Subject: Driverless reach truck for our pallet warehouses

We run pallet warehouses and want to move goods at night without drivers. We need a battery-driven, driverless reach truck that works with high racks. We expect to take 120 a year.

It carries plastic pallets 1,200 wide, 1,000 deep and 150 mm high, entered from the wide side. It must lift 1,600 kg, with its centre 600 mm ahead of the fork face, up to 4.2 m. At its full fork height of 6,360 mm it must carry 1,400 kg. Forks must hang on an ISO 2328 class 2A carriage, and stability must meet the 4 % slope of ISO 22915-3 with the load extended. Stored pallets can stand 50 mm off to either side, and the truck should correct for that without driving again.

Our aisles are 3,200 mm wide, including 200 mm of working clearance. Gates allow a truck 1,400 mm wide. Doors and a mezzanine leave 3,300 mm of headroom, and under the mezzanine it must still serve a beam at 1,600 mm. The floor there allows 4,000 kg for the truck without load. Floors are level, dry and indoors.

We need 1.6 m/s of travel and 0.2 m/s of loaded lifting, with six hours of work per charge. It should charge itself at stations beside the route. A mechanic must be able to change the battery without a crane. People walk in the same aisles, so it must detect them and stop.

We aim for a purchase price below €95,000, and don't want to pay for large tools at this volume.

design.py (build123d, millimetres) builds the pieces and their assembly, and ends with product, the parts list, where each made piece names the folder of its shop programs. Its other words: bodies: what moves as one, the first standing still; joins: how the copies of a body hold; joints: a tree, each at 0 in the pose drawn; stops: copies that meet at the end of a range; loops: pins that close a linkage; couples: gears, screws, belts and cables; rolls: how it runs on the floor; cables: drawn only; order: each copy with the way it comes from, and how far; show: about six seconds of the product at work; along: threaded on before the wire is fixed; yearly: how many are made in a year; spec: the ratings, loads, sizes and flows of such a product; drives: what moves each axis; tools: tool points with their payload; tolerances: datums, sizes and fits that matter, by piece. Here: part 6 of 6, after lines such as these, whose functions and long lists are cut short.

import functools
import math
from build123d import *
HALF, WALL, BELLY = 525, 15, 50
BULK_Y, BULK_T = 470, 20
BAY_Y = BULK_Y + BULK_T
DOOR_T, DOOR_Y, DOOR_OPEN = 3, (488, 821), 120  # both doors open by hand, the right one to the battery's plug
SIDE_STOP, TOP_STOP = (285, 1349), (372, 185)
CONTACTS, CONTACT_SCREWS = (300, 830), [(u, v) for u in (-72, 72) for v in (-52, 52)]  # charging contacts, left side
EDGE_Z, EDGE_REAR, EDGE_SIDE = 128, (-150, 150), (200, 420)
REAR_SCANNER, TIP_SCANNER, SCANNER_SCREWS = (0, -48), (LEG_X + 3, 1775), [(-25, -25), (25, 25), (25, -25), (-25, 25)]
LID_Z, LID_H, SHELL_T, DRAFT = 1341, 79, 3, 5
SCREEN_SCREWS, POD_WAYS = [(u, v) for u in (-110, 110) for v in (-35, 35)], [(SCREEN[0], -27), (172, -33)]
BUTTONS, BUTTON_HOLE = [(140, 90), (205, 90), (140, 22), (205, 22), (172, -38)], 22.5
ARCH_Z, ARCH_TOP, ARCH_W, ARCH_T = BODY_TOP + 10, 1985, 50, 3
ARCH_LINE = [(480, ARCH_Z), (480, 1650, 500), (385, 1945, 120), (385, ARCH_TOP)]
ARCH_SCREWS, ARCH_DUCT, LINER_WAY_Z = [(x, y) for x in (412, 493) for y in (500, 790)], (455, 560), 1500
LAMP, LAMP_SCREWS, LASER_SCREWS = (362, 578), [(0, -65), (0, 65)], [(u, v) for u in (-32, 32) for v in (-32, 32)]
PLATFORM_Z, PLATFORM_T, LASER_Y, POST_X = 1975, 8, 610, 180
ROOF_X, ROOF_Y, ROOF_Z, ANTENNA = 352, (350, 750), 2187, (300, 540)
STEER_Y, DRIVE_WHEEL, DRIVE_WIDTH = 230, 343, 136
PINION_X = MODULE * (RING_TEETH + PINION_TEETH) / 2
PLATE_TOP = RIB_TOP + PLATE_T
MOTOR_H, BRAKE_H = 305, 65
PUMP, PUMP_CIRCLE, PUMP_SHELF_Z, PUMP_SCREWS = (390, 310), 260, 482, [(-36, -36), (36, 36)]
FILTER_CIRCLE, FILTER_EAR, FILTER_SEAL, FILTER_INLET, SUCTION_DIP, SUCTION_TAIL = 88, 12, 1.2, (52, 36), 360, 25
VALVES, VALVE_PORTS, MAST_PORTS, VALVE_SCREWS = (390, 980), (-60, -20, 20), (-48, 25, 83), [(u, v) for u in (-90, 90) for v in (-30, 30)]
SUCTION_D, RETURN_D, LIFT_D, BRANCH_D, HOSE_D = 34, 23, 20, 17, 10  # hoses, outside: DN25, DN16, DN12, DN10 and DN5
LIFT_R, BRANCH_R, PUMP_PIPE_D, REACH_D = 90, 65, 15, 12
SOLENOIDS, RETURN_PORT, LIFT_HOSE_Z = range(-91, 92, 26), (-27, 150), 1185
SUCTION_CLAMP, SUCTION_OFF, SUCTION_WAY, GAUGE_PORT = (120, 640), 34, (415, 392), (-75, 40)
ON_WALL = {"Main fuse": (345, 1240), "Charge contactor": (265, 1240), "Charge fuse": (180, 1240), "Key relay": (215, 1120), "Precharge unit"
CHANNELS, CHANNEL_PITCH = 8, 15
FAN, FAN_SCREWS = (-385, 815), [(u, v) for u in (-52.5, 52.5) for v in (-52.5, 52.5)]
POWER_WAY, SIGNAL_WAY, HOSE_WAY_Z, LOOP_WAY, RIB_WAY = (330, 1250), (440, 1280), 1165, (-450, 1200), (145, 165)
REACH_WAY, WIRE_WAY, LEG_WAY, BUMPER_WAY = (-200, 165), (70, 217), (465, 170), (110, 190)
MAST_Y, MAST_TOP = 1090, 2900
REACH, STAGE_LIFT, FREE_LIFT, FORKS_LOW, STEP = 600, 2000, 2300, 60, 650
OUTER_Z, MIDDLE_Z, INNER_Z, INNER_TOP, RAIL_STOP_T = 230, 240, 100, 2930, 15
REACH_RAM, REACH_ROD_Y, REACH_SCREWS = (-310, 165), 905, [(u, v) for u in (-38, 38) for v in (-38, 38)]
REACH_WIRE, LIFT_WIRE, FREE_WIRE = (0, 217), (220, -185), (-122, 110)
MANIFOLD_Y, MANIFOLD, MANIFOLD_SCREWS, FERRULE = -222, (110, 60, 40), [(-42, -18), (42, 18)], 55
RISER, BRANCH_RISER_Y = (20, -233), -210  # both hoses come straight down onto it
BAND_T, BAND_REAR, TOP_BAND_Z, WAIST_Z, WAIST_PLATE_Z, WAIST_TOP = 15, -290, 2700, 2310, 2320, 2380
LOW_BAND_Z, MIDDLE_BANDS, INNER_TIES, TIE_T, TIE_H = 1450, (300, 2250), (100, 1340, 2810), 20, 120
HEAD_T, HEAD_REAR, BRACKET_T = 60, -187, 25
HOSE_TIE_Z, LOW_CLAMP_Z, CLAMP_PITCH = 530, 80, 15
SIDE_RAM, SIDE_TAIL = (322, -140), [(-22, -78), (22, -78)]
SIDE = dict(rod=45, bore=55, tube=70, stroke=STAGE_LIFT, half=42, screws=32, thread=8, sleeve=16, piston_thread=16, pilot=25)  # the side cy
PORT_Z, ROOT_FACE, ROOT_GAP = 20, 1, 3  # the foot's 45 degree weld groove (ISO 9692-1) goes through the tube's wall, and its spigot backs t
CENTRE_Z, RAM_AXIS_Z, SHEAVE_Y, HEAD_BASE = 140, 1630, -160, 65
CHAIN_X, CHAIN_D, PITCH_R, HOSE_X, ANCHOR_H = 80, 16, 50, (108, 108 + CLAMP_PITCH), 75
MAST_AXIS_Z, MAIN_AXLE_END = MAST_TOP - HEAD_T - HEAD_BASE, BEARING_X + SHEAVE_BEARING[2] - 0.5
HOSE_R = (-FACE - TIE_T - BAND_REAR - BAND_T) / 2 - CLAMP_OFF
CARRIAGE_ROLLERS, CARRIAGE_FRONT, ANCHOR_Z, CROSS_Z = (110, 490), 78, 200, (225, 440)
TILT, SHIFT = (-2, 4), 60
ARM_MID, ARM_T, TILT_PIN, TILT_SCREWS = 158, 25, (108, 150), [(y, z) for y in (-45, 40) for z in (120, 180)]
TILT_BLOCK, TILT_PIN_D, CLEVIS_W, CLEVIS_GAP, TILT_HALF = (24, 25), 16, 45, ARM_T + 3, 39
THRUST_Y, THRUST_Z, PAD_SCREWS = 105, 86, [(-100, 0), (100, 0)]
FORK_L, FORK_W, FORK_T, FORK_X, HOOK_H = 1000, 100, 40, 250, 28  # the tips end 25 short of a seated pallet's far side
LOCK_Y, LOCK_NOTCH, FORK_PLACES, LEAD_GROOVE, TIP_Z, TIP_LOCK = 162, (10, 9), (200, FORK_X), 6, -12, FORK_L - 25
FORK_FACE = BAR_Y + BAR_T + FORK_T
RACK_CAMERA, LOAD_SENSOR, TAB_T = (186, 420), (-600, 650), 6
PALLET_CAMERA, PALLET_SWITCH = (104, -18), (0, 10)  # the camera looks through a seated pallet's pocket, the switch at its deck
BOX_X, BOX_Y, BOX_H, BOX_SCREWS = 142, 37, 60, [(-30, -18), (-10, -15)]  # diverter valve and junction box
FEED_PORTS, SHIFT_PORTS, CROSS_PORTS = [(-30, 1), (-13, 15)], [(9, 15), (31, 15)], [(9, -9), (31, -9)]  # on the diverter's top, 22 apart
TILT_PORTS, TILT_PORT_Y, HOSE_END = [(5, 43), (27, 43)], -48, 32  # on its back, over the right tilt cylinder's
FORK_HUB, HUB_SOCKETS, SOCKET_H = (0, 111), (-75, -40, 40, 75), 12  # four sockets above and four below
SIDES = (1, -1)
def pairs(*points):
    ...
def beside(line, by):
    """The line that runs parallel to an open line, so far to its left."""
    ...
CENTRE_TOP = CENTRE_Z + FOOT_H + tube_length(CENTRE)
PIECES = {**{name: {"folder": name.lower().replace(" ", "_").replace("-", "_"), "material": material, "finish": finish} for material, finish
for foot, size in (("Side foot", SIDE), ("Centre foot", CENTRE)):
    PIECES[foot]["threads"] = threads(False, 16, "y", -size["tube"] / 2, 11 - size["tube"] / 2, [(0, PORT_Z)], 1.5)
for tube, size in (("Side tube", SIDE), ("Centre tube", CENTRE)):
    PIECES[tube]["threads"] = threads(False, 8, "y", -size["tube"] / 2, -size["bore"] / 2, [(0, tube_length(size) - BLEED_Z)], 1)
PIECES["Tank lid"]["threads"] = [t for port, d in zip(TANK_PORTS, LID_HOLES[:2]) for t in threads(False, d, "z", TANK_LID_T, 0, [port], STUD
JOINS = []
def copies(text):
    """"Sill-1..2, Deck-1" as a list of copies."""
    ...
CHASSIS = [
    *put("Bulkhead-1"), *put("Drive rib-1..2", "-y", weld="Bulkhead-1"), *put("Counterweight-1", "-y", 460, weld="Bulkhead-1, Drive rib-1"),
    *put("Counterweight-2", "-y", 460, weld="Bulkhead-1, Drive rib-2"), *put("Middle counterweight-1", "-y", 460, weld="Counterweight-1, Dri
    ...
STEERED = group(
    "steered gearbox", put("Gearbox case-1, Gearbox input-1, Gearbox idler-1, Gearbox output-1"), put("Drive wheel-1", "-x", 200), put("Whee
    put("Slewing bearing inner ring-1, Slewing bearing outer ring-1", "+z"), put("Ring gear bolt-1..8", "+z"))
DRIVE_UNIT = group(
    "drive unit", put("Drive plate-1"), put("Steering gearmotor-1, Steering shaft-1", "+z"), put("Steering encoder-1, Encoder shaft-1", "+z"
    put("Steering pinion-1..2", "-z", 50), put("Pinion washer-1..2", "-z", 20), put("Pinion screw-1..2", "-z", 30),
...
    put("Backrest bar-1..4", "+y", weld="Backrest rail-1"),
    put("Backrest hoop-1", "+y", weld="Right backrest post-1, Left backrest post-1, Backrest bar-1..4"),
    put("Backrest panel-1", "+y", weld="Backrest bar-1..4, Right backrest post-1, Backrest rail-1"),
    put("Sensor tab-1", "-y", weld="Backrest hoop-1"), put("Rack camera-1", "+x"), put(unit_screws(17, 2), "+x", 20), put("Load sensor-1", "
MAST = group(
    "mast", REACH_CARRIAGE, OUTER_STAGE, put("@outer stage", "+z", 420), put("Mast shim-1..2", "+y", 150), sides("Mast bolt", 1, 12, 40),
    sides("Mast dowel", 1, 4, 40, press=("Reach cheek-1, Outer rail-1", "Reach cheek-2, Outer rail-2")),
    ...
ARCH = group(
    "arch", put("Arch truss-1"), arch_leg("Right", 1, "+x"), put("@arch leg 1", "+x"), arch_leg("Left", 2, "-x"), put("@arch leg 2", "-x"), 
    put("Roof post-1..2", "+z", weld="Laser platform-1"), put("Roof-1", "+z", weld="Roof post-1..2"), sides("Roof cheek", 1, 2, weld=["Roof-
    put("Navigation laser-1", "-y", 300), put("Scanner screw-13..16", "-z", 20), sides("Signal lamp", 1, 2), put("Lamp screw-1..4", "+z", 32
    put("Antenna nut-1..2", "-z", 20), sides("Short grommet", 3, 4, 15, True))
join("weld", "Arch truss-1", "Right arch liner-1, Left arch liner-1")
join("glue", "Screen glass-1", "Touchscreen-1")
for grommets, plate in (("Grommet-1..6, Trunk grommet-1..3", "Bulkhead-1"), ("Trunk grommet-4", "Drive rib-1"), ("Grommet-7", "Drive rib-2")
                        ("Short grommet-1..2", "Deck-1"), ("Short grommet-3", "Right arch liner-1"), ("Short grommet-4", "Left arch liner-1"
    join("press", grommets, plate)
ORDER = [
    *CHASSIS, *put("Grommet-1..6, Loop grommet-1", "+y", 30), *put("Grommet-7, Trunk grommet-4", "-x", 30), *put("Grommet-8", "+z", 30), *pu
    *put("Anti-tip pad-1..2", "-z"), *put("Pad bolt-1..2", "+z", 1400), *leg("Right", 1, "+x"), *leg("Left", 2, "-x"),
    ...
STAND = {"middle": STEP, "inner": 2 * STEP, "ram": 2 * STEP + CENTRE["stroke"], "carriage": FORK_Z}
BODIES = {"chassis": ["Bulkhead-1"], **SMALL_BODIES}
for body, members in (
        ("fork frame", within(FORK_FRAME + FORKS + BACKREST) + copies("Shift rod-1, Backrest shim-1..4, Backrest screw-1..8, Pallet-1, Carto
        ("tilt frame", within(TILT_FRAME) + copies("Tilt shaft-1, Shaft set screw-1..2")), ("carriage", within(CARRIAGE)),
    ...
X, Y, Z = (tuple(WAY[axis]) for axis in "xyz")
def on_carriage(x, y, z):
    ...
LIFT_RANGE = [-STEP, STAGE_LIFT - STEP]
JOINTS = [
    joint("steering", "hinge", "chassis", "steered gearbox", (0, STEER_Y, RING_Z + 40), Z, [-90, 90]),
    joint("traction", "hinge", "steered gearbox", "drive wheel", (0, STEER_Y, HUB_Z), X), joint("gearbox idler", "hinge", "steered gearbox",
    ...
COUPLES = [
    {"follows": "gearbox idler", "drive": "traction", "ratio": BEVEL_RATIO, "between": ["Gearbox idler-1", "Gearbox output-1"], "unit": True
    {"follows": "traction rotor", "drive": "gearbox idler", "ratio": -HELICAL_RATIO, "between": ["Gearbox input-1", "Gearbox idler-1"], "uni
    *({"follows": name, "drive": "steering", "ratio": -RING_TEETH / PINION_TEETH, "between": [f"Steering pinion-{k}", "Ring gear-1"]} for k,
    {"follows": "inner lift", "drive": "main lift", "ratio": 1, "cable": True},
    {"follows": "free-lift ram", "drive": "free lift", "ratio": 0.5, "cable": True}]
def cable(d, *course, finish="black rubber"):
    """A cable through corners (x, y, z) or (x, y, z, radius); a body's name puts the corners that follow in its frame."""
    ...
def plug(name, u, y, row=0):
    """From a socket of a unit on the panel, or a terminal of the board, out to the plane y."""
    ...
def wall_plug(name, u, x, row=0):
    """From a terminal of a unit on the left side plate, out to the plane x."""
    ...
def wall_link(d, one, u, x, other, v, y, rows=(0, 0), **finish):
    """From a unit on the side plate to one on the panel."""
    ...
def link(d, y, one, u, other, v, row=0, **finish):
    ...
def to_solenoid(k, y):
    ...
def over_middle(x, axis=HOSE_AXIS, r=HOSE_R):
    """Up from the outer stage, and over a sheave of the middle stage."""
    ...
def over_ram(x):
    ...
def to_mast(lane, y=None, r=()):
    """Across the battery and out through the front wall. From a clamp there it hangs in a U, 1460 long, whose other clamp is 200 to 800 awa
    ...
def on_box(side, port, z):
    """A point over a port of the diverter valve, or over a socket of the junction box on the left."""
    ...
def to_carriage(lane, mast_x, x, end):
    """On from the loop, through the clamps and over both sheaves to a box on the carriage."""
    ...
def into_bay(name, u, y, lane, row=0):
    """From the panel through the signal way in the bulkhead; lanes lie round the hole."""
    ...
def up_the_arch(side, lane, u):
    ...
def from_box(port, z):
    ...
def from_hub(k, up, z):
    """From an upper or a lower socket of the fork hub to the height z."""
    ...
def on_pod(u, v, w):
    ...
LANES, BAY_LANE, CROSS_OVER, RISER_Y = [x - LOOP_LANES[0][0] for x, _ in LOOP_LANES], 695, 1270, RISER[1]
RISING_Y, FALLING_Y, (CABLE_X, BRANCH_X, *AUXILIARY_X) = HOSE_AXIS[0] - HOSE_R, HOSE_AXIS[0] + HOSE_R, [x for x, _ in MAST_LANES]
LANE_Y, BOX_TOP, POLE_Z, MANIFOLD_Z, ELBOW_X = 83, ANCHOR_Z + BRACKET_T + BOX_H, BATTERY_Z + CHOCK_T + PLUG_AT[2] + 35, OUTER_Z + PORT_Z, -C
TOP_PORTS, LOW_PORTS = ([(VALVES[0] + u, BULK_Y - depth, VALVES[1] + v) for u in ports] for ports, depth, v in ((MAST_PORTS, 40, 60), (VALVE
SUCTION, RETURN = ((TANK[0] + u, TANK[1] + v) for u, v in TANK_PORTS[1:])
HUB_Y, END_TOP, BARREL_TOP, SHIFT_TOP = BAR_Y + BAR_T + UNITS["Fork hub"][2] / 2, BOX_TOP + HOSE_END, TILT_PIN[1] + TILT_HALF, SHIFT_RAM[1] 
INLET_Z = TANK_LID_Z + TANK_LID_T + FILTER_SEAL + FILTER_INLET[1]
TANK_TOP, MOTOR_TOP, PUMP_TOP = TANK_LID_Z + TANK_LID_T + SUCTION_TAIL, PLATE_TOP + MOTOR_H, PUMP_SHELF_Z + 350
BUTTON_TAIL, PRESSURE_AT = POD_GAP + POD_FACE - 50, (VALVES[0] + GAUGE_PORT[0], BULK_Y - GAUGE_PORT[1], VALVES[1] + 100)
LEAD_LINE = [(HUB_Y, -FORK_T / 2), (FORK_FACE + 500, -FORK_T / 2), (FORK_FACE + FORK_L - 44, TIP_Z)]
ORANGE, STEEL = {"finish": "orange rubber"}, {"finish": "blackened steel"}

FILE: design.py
CHAINS = [
    *(cable(CHAIN_D, "outer stage", (x, SHEAVE_Y - PITCH_R, WAIST_PLATE_Z + BRACKET_T + ANCHOR_H), *over_middle(x, (SHEAVE_Y, MAST_AXIS_Z), PITCH_R),
            (x, SHEAVE_Y + PITCH_R, INNER_Z + TIE_H + ANCHOR_H), **STEEL) for x in (CHAIN_X, -CHAIN_X)),
    *(cable(CHAIN_D, "inner stage", (x, -PITCH_R, CENTRE_TOP + ANCHOR_H), *over_ram(x), (x, PITCH_R, ANCHOR_Z + BRACKET_T + ANCHOR_H), **STEEL) for x in (CHAIN_X, -CHAIN_X))]
DRAW_WIRES = [
    cable(1, (0, BAY_Y + 51, REACH_WIRE[1]), "outer stage", (0, -400, REACH_WIRE[1]), **STEEL),
    cable(1, "outer stage", (LIFT_WIRE[0], -171, OUTER_Z + 55), "middle stage", (LIFT_WIRE[0], -171, MIDDLE_BANDS[0]), **STEEL),
    cable(1, "inner stage", (FREE_WIRE[0] - 22, -42, FREE_WIRE[1] + 30), "carriage", (FREE_WIRE[0] - 22, -42, TILT_PIN[1] - TILT_HALF), **STEEL)]

HOSES = [
    cable(SUCTION_D, (*SUCTION, TANK_TOP), (*SUCTION, 875, 102), *((SUCTION_CLAMP[0], BULK_Y - SUCTION_OFF, z, 102) for z in (830, SUCTION_WAY[1])), (300, 408, SUCTION_WAY[1], 102),
          (366, 342, SUCTION_WAY[1])),
    cable(PUMP_PIPE_D, (LOW_PORTS[2][0], 345, 400), (*LOW_PORTS[2][:2], 400), LOW_PORTS[2], **STEEL),
    cable(RETURN_D, *((x, BULK_Y - RETURN_PORT[1], VALVES[1] + RETURN_PORT[0]) for x in (VALVES[0] - 25, 250)), (-215, RETURN[1], VALVES[1] + RETURN_PORT[0]), (-215, RETURN[1], INLET_Z),
          (RETURN[0] + FILTER_INLET[0], RETURN[1], INLET_Z)),
    cable(REACH_D, LOW_PORTS[0], (*LOW_PORTS[0][:2], 850), (230, 462, 850), (-145, 462, 850), (-145, 462, 330), (-205, 380, REACH_RAM[1]), (-205, *RIB_WAY), (REACH_RAM[0] + 30, *RIB_WAY), **STEEL),
    cable(REACH_D, LOW_PORTS[1], (*LOW_PORTS[1][:2], 835), (230, 462, 835), (-130, 462, 835), (-130, 462, 330), (REACH_WAY[0], 405, REACH_WAY[1]), (REACH_WAY[0], 830, REACH_WAY[1]),
          (REACH_RAM[0] + 30, 830, REACH_RAM[1]), **STEEL),
    cable(LIFT_D, TOP_PORTS[0], (*TOP_PORTS[0][:2], LIFT_HOSE_Z, LIFT_R), (TOP_PORTS[0][0], BAY_LANE, LIFT_HOSE_Z, LIFT_R), *to_mast(0, r=(LIFT_R,)), (*RISER, CROSS_OVER, LIFT_R),
          (*RISER, OUTER_Z + MANIFOLD[2] + FERRULE)),
    *(cable(HOSE_D, port, (*port[:2], HOSE_WAY_Z), (port[0], BAY_LANE + LANES[lane], HOSE_WAY_Z), *to_carriage(lane, mast_x, x, on_box(1, feed, END_TOP)))
      for lane, port, mast_x, x, feed in zip((1, 2), TOP_PORTS[1:], reversed(AUXILIARY_X), reversed(HOSE_X), reversed(FEED_PORTS))),
    *(cable(BRANCH_D, "outer stage", (side * (MANIFOLD[0] / 2 + FERRULE), MANIFOLD_Y, MANIFOLD_Z), *((side * x, y, MANIFOLD_Z, BRANCH_R) for x, y in ((150, MANIFOLD_Y), (218, -325), (SIDE_RAM[0], -325))),
            (side * SIDE_RAM[0], SIDE_RAM[1] - 59, MANIFOLD_Z)) for side in SIDES),
    cable(BRANCH_D, "outer stage", (BRANCH_X, BRANCH_RISER_Y, OUTER_Z + MANIFOLD[2] + FERRULE), *((BRANCH_X, y, z, HOSE_R) for y, z in ((BRANCH_RISER_Y, LOW_BAND_Z - 65), (RISING_Y, LOW_BAND_Z + 35))),
          *over_middle(BRANCH_X), (BRANCH_X, FALLING_Y, 420, HOSE_R), (ELBOW_X, -55, 350, HOSE_R), (ELBOW_X, 0, 275, HOSE_R), (ELBOW_X, 0, CENTRE_Z + PORT_Z + 30)),
    *(cable(8, "carriage", *((BOX_X + u, y, BOX_TOP - BOX_H + w) for y in (BOX_Y - 25 - HOSE_END, TILT_PORT_Y)), (BOX_X + u, TILT_PORT_Y, BARREL_TOP)) for u, w in TILT_PORTS),
    *(cable(8, "carriage", on_box(1, port, END_TOP), on_box(1, port, z), (BOX_X + port[0], LANE_Y + 1, z), (-BOX_X - u, LANE_Y + 1, z), (-BOX_X - u, TILT_PORT_Y, z), (-BOX_X - u, TILT_PORT_Y, BARREL_TOP))
      for port, (u, _), z in zip(CROSS_PORTS, TILT_PORTS, (400, 412))),
    cable(8, "carriage", on_box(1, SHIFT_PORTS[0], END_TOP), on_box(1, SHIFT_PORTS[0], 372), "tilt frame", (70, 126, 372), (70, 126, SHIFT_TOP)),
    cable(8, "carriage", on_box(1, SHIFT_PORTS[1], END_TOP), on_box(1, SHIFT_PORTS[1], 386), (135, LANE_Y, 386), "tilt frame", (-70, 126, 386), (-70, 126, SHIFT_TOP))]
# 48 V: battery (300 Ah, 400 A peak) and its plug, which a hand pulls behind the right door; 400 A fuse; line and main contactor in series; then 50 mm2 leads to the traction and pump inverters.
#       The precharge unit bridges the main contactor only: 10 ohm fill the inverters' 25 mF to within 0.4 V in 1.2 s, so that it closes on 25 A.
#       The fuse box sends twin leads on: 50 A from the main contactor to the steering inverter, and 15 A from the main fuse through the key relay to the converter. With the key off nothing draws.
# Charging: from the main fuse through a 125 A fuse and a two-pole contactor, on 35 mm2. The safety controller closes it only at a standstill, with the charger's signal on the pilot and no stop pressed.
# 24 V: DC converter (16 A), to the navigation computer, the safety controller and the fan, and through the safety relay's two contacts to the valve driver board.
# Traction, pump and steering motors: each has three phases (35 mm2 cores; one cable for the steering) and an encoder cable to its own inverter; the inverters, the battery and the computer share CAN.
# Pump inverter: meters lifting and reach by the pump's speed, and lowering by the current of the proportional valve, which lies behind the lowering seat valve.
#       All are ramped down to a creep before a pallet lands and before a ram reaches its end. For tilt and side shift the pump idles at 600 rpm (7.8 l/min), and the flow regulator
#       passes 0.5 l/min to tilt forward, 2.1 to tilt back and 2.8 to shift; the rest goes to the tank.
# Valve driver board: the six on/off solenoids of the valve block, the spring brake, and through the mast cable the diverter valve; its inputs come from the safety controller.
# Safety controller in: three stop buttons, reset button, three scanners, contact edge, steering encoder, the traction motor's second encoder, the reach, lift and free-lift encoders,
#       the load pressure sensor, the charging pilot, the mirror contacts of all three contactors, the relay's feedback contact, and the board's check outputs of brake and lowering valve.
# Safety controller out: the three contactors, precharge unit, safety relay, horn, the board's inputs, and to each inverter its 24 V logic supply and two torque-off channels.
#       A stop takes the torque off, opens all contactors and cuts the board's supply, so the brake sets and the valves shut even if a transistor has failed.
#       Only the reset button starts it again, and only if every mirror contact has closed.
#       It picks the scanners' fields by speed and steering, allows only a creep with the mast up or out, weighs each load in the free lift and limits lift and reach by it,
#       and stops lowering when the pressure falls under the empty carriage's, before a chain can go slack.
# Navigation computer: laser, antennas, lamps, screen, three buttons, and by the mast cable (a hybrid chain cable for bends of 5 d: 24 V, CAN and 100 Mbit/s Ethernet) the carriage's junction box.
# Junction box, one lead each: inclinometer and side-shift encoder (CAN), diverter valve, and the fork hub (Ethernet and 24 V).
# Fork hub, one lead each: pallet and rack cameras (Ethernet), pallet switch, load sensor and both fork tip sensors (digital inputs).
POWER = [
    cable(13, (378, 625, POLE_Z), (378, 625, 1240), (315, 545, 1240), *reversed(wall_plug("Main fuse", -7, 315)), **ORANGE),
    cable(13, (398, 645, POLE_Z), (398, 645, 1240), (345, 545, 1240), (345, 290, 1240), *reversed(plug("Pump inverter", 45, 290))),
    cable(13, *wall_plug("Main fuse", 7, -425), (-425, 330, 1100), *reversed(plug("Line contactor", 14, 330)), **ORANGE),
    cable(13, *plug("Line contactor", -14, 345, -2.5), *reversed(plug("Main contactor", 15, 345, -2.5)), **ORANGE), link(13, 290, "Main contactor", -15, "Traction inverter", -48, **ORANGE),
    link(13, 320, "Traction inverter", 45, "Pump inverter", -48, **ORANGE), link(13, 305, "Traction inverter", 28, "Pump inverter", -30),
    *(cable(4, wall_plug("Precharge unit", -u, 0, -1)[0], *reversed(plug("Main contactor", u, ON_WALL["Precharge unit"][0] - u, -1)), **ORANGE) for u in (-7, 7)),
    link(8, 355, "Main contactor", 0, "Fuse box", 18, **ORANGE), wall_link(6, "Main fuse", 0, -456, "Fuse box", -36, 385, (-1, 0), **ORANGE), link(8, 280, "Traction inverter", 19, "Fuse box", -18),
    link(10, 370, "Fuse box", 36, "Steering inverter", -35, **ORANGE),
    wall_link(6, "Key relay", 9, -420, "Fuse box", 0, 385), wall_link(6, "Key relay", 0, -380, "DC converter", -38, 362),
    cable(11, *wall_plug("Main fuse", 0, -380, 3), *reversed(wall_plug("Charge fuse", 0, -380, 3)), **ORANGE),
    cable(11, *wall_plug("Charge fuse", -6, -398), *reversed(wall_plug("Charge contactor", -14, -398, -0.7)), **ORANGE),
    wall_link(11, "Charge contactor", 14, -350, "Traction inverter", 36, 265, (0.7, 1.5)),
    *(cable(11, *wall_plug("Charge contactor", u, -392, -0.7), *((x, CONTACTS[0] + v, CONTACTS[1]) for x in (-465, -HALF)), **finish) for u, v, finish in ((0, -18, ORANGE), (14, 18, {}))),
    *(cable(11, *plug("Traction inverter", 12 * k - 10, STEER_Y + 25 * k), (-100, STEER_Y + 25 * k, MOTOR_TOP), **ORANGE) for k in (-1, 0, 1)),
    *(cable(11, *plug("Pump inverter", 7 + 12 * k, 268 + 12 * k), (PUMP[0], 268 + 12 * k, 1015), (PUMP[0], 268 + 12 * k, PUMP_TOP), **ORANGE) for k in (-1, 0, 1)),
    *(cable(d, *plug("Steering inverter", u, y), (PINION_X + u, y, 1000), (PINION_X + u, y, PLATE_TOP + 310)) for d, u, y in ((10, -10, 200), (6, 6, 212))),
    cable(6, *plug("Traction inverter", 12, 300), (-78, 290, MOTOR_TOP)), cable(6, *plug("Pump inverter", -16, 243), (PUMP[0] - 40, 243, 1015), (PUMP[0] - 40, 243, PUMP_TOP))]
SIGNALS = [
    link(6, 340, "DC converter", -22, "Safety controller", 35), link(6, 330, "DC converter", -8, "Navigation computer", 62),
    link(6, 370, "DC converter", 30, "Safety relay", -8), link(6, 370, "Safety relay", 0, "board supply", 0), link(5, 335, "Safety controller", 33, "Safety relay", 8, 1),
    link(5, 312, "Safety controller", 25, "board check", 0, 1), *(cable(5, *plug("Pump inverter", 55, y, -k), *to_solenoid(k, y)) for k, y in enumerate((305, 297))),  # lowering valve and flow regulator
    cable(5, *plug("Safety controller", 17, 275, 1), (PRESSURE_AT[0], 275, PRESSURE_AT[2] + 60), (*PRESSURE_AT[:2], PRESSURE_AT[2] + 60), PRESSURE_AT),
    cable(5, *plug("Safety controller", 10, 166, 1), (-78, 166, 1120), (-78, 166, MOTOR_TOP)),
    cable(4, *plug("DC converter", 8, 352), (-295, 352, 895), (-295, 457, 845), (FAN[0] + 60, 457, 845)),
    link(6, 348, "Navigation computer", 54, "Safety controller", -35), link(6, 356, "Navigation computer", 46, "Steering inverter", 22), link(6, 342, "Steering inverter", 36, "Traction inverter", -32),
    link(6, 345, "Traction inverter", 55, "Pump inverter", 30), link(8, 322, "Safety controller", 27, "board inputs", 0),
    *(cable(5, *plug("Safety controller", u, y, -1), *reversed(plug(name, v, y, 1))) for name, u, v, y in (  # coils with their mirror contacts, and torque off
        ("Line contactor", -35, 0, 353), ("Main contactor", -28, 7, 336), ("Steering inverter", -21, 0, 326), ("Traction inverter", 21, -40, 316), ("Pump inverter", 35, -40, 300))),
    *(wall_link(5, name, u, x, "Safety controller", v, y, (row, -1)) for name, u, x, v, y, row in (
        ("Charge contactor", 0, -330, -14, 300, 1), ("Precharge unit", 0, -350, -7, 262, 1), ("Horn", 0, -420, 0, 205, 0))),
    cable(4, (-HALF, CONTACTS[0], CONTACTS[1] + 20), (-485, CONTACTS[0], CONTACTS[1] + 20), (-450, 245, 1060), *reversed(plug("Safety controller", 7, 245, -1))),  # the charging pilot
    cable(5, (360, 640, POLE_Z), (360, 660, 1120), (375, 660, 1268), (330, 560, 1268), (330, 310, 1268), *reversed(plug("Navigation computer", 60, 310, 1))),  # CAN, on the plug's pilot contacts
    cable(9, *plug("board outputs", 4 * CHANNEL_PITCH, 303), *to_solenoid(4, 303)), cable(6, *plug("board outputs", 0, 175), (0, 175, 1050), (0, 175, MOTOR_TOP + BRAKE_H)),
    *(cable(5, *plug("Safety controller", u, SIDE_STOP[0]), (side * 380, SIDE_STOP[0], 1290), (side * 380, SIDE_STOP[0], SIDE_STOP[1] + 3), (side * (HALF - 48), SIDE_STOP[0], SIDE_STOP[1] + 3)) for side, u in zip(SIDES, (20, -23))),
    cable(5, *plug("Safety controller", 14, TOP_STOP[1]), (*TOP_STOP, 1300), (*TOP_STOP, LID_Z + LID_H - 50)), cable(6, *plug("Safety controller", 0, STEER_Y), (-PINION_X, STEER_Y, PLATE_TOP + 74)),
    cable(6, *plug("Safety controller", 8, 140), (104, 140, 950), (104, 30, 950), (104, 30, BUMPER_WAY[1]), (104, -48, BUMPER_WAY[1]), (104, -48, 146), (40, -48, 146)),
    cable(4, *plug("Safety controller", -6, 130), (116, 130, 940), (116, 30, 940), (116, 30, BUMPER_WAY[1]), (116, -40, BUMPER_WAY[1]), (116, -40, 153), (116, -107, 153), (116, -107, EDGE_Z + 8)),
    *(cable(5, *plug("Safety controller", u, 150), (side * LEG_WAY[0], 150, 1080), (side * LEG_WAY[0], 150, LEG_WAY[1]), (side * LEG_WAY[0], 1300, LEG_WAY[1]), (side * LEG_WAY[0], 1360, 72), (side * 420, 1420, 72),
            (side * 420, 1706, 72), (side * 462, 1706, 72), (side * 462, 1706, 112), (side * 462, TIP_SCANNER[1], 112),
            (side * (TIP_SCANNER[0] - 40), TIP_SCANNER[1], 112)) for side, u in zip(SIDES, (-11, -17))),
    cable(6, *plug("Navigation computer", 38, 170), on_pod(*POD_WAYS[0], -95), on_pod(*POD_WAYS[0], 0)),
    *(cable(3, *start, on_pod(u, POD_WAYS[1][1] + 8, -85), on_pod(u, POD_WAYS[1][1] + 8, 6), on_pod(*BUTTONS[k], 6), on_pod(*BUTTONS[k], BUTTON_TAIL))
      for start, u, k in ((plug("Navigation computer", 30, 160), POD_WAYS[1][0] - 4, 2), (plug("Safety controller", 14, 160, -1), POD_WAYS[1][0] + 4, 3))),
    *(cable(3, *(on_pod(*BUTTONS[k], w) for k, w in ((a, BUTTON_TAIL), (a, 5), (b, 5), (b, BUTTON_TAIL)))) for a, b in ((2, 0), (0, 1))),
    cable(5, *wall_plug("Key relay", -9, -400), on_pod(*BUTTONS[4], -70), on_pod(*BUTTONS[4], BUTTON_TAIL)),
    cable(5, *plug("Safety controller", 3, 285, 1), (WIRE_WAY[0], 285, 890), (WIRE_WAY[0], 365, 800), (WIRE_WAY[0], 456, 770), (WIRE_WAY[0], 456, 300), (WIRE_WAY[0], 440, WIRE_WAY[1]), (WIRE_WAY[0], 520, WIRE_WAY[1]), (30, 520, WIRE_WAY[1])),
    *(cable(5, *up_the_arch(side, lane, u), *((side * x, LAMP[1], z, radius) for x, z, radius in beside(ARCH_LINE, ARCH_W / 2)[1:3]), (side * LAMP[0], LAMP[1], ARCH_TOP + 6))
      for side, lane, u in ((1, 0, 16), (-1, 4, 9))),
    *(cable(4, *up_the_arch(side, lane, u), (side * 451, 562, LINER_WAY_Z), (side * 405, 562, LINER_WAY_Z), (side * 405, 586, 1660), (side * 350, 586, 1770), (side * 208, 586, 1915), (side * 208, 586, ROOF_Z - 30),
            (side * ANTENNA[0], ANTENNA[1], ROOF_Z - 30), (side * ANTENNA[0], ANTENNA[1], ROOF_Z - 10)) for side, lane, u in ((1, 1, 3), (-1, 3, -3))),
    cable(6, *up_the_arch(1, 2, -10), (455, 555, LINER_WAY_Z + 8), (398, 555, LINER_WAY_Z + 8), (398, 584, 1660), (345, 584, 1762), (160, 584, 1955), (0, 510, 1955), (0, 510, 2008), (0, LASER_Y - 55, 2008)),
    cable(HOSE_D, *into_bay("Navigation computer", -20, 240, 6), (420, BAY_LANE + LANES[3], 1240), *to_carriage(3, CABLE_X, -HOSE_X[0], on_box(-1, FEED_PORTS[0], BOX_TOP + SOCKET_H))),
    cable(4, *into_bay("board outputs", 6 * CHANNEL_PITCH, 250, 7), (421, 640, 1254)),  # joins the mast cable
    cable(4, *into_bay("Safety controller", -12, 232, 5, 1), (418, 660, 1262)),  # joins it too, for the free-lift encoder
    cable(5, *into_bay("Safety controller", -20, 260, 8, 1), (445, BAY_LANE + LANES[4], 1240), *to_mast(4, RISER_Y - 15), (LIFT_WIRE[0], RISER_Y - 15, CROSS_OVER + LANES[4]), (LIFT_WIRE[0], RISER_Y - 15, 400),
          (LIFT_WIRE[0], -200, 340), (LIFT_WIRE[0], -200, OUTER_Z + 55)),
    cable(5, "inner stage", (-HOSE_X[0], -PITCH_R, HOSE_TIE_Z - 35), (FREE_WIRE[0], -28, HOSE_TIE_Z - 110), (FREE_WIRE[0], -28, FREE_WIRE[1] + 30)),  # leaves the mast cable
    cable(6, *from_box(FEED_PORTS[1], 362), (-100, LANE_Y + 14, 362), (-100, LANE_Y + 14, 318), "fork frame", (-100, HUB_Y, 318), (-100, HUB_Y, 260), *reversed(from_hub(1, 1, 200))),
    cable(4, *from_box(SHIFT_PORTS[0], 374), "tilt frame", (-110, LANE_Y + 4, 374), (-30, 126, 374), (-30, 126, SHIFT_TOP)),
    cable(4, *from_box(SHIFT_PORTS[1], 356), (-150, LANE_Y - 6, 356), "tilt frame", (-124, THRUST_Y - 10, 356), (-124, THRUST_Y - 10, THRUST_Z), (-25, THRUST_Y - 10, THRUST_Z)),
    cable(4, *from_box(CROSS_PORTS[0], 386), (-158, LANE_Y - 8, 386), (-135, LANE_Y - 8, 426), (161, LANE_Y - 8, 426), (161, -15, 426), (161, -15, 340), (BOX_X - 22, -15, 310), (BOX_X - 22, -15, BOX_TOP - 24)),
    cable(5, "fork frame", *from_hub(3, 1, 300), (110, 158, 336), (335, 158, 336), (350, 125, 336), (450, 125, 360), (450, RACK_CAMERA[0] - 20, 400)),
    cable(4, "fork frame", *from_hub(0, 1, 180), (-130, HUB_Y, 240), (-130, 158, 336), (-335, 158, 336), (-350, 125, 336), (-440, 125, 360), (LOAD_SENSOR[0], 195, 520), (LOAD_SENSOR[0], 195, LOAD_SENSOR[1] - 24)),
    cable(5, "fork frame", *from_hub(2, -1, 22), (PALLET_CAMERA[0], HUB_Y, 22), (PALLET_CAMERA[0], HUB_Y, 2)),
    cable(4, "fork frame", *from_hub(1, -1, PALLET_SWITCH[1]), (-16, HUB_Y, PALLET_SWITCH[1])),
    *(cable(4, "fork frame", *from_hub(k, -1, 40), (side * 170, HUB_Y, 40), (side * 170, *LEAD_LINE[0]), *((side * (FORK_X - FORK_W / 2 + LEAD_GROOVE / 2), y, z) for y, z in LEAD_LINE),
            (side * FORK_X, *LEAD_LINE[-1])) for side, k in zip(SIDES, (3, 0)))]
CABLES = CHAINS + DRAW_WIRES + HOSES + POWER + SIGNALS
product = {
    "name": "Autonomous reach forklift for high racks",
    "yearly": 120,
    "pieces": PIECES,
    "bodies": BODIES,
    "joins": JOINS,
    "joints": JOINTS,
    "couples": COUPLES,
    "loops": [{"between": [f"tilt block {k}", f"tilt plunger {k}"], "at": on_carriage(side * (ARM_MID), *TILT_PIN), "axis": X} for k, side in enumerate(SIDES, 1)],
    "stops": [{"joint": name, "at": at, "between": copies(between)} for name, at, between in (
        ("reach", 0, "Reach rod-1, Reach cylinder-1"), ("reach", REACH, "Reach rod-1, Reach cylinder-1"), ("main lift", LIFT_RANGE[0], "Side piston-1, Side foot-1"),
        ("main lift", LIFT_RANGE[1], "Side piston-1, Side gland-1"), ("free lift", -FREE_LIFT, "Centre piston-1, Centre foot-1"), ("free lift", 0, "Centre piston-1, Centre gland-1"),
        ("fork tilt", TILT[0], "Tilt plunger-1, Tilt cylinder-1"), ("fork tilt", TILT[1], "Tilt plunger-1, Tilt cylinder-1"),
        ("side shift", -SHIFT, "Shift rod-1, Shift cylinder-1"), ("side shift", SHIFT, "Shift rod-1, Shift cylinder-1"),
        ("door 1", 0, "Battery door-1, Right side plate-1"), ("door 1", DOOR_OPEN, "Hinge door leaf-1, Hinge frame leaf-1"),
        ("door 2", 0, "Battery door-2, Left side plate-1"), ("door 2", DOOR_OPEN, "Hinge door leaf-3, Hinge frame leaf-3"))],
    "rolls": {"along": Y, "wheels": [["traction", "Drive wheel-1"], ["load wheel 1", "Load tyre-1"], ["load wheel 2", "Load tyre-2"]], "driven_by": "traction"},
    # The cylinders are rated at 160 bar, and peak at the relief valve's 175. Their "brake" is a closed seat or balance valve
    "drives": [
        {"joint": "traction", "by": ["Traction motor-1", "Traction rotor-1"], "rated": 590, "peak": 1400, "speed": 600, "brake": True, "with": "steering"},
        {"joint": "steering", "by": ["Steering gearmotor-1", "Steering shaft-1"], "rated": 450, "peak": 900, "speed": 80},
        {"joint": "reach", "by": ["Reach cylinder-1", "Reach rod-1"], "rated": 18000, "peak": 20000, "speed": 150, "brake": True},
        {"joint": "main lift", "by": ["Side tube-1", "Side rod-1"], "rated": 50900, "peak": 55600, "speed": 140, "brake": True},
        {"joint": "free lift", "by": ["Centre tube-1", "Centre rod-1"], "rated": 30700, "peak": 33600, "speed": 235, "brake": True},
        {"joint": "fork tilt", "by": ["Tilt cylinder-1", "Tilt plunger-1"], "rated": 15000, "peak": 17000, "speed": 2, "brake": True},
        {"joint": "side shift", "by": ["Shift cylinder-1", "Shift rod-1"], "rated": 15000, "peak": 16400, "speed": 50, "brake": True}],
    # Reached out and with the mast's sway, it tips at a slope of 5.3 % with 1600 kg at 4.2 m and of 4.7 % with 1400 kg at full height; ISO 22915-3 asks 4 %.
    "tools": [{"on": "Fork-1", "at": on_carriage(0, FORK_FACE + 600, 0), "payload_kg": 1600}],
    "tolerances": {"together": [["Reach cheek", "Outer rail"]]},
    "cables": CABLES,
    "order": ORDER,
    "show": [
        {"move": {"traction": -180}, "seconds": 1},
        {"move": {"main lift": 500, "fork tilt": 0}, "seconds": 1.2},
        {"move": {"reach": REACH, "side shift": 50}, "seconds": 1.2},
        {"move": {"main lift": 450, "fork tilt": -1}, "seconds": 0.5},
        {"move": {"main lift": 520, "fork tilt": 3}, "seconds": 0.5},
        {"move": {"reach": 0, "side shift": 0}, "seconds": 1},
        {"move": {"main lift": -STEP, "traction": 0}, "seconds": 1.4},
        {"move": {"free lift": -1850, "steering": 70}, "seconds": 1.4}],
    "spec": {"size": [1251, 2414, 4805], "grams": 3200000, "volts": 48, "watts": 2200, "run_hours": 6,
             "flows": [*({"of": "oil", "bar": 175, "in": (x, MAST_Y + y - SIDE["tube"] / 2 - 20, OUTER_Z + PORT_Z), "out": (x, MAST_Y + y, OUTER_Z + 200), "bore": 8} for x, y in pairs(SIDE_RAM)),
                       {"of": "oil", "bar": 175, "in": (ELBOW_X, MAST_Y, STAND["inner"] + CENTRE_Z + PORT_Z + 26), "out": (0, MAST_Y, STAND["inner"] + CENTRE_Z + 200), "bore": 8}]},
}
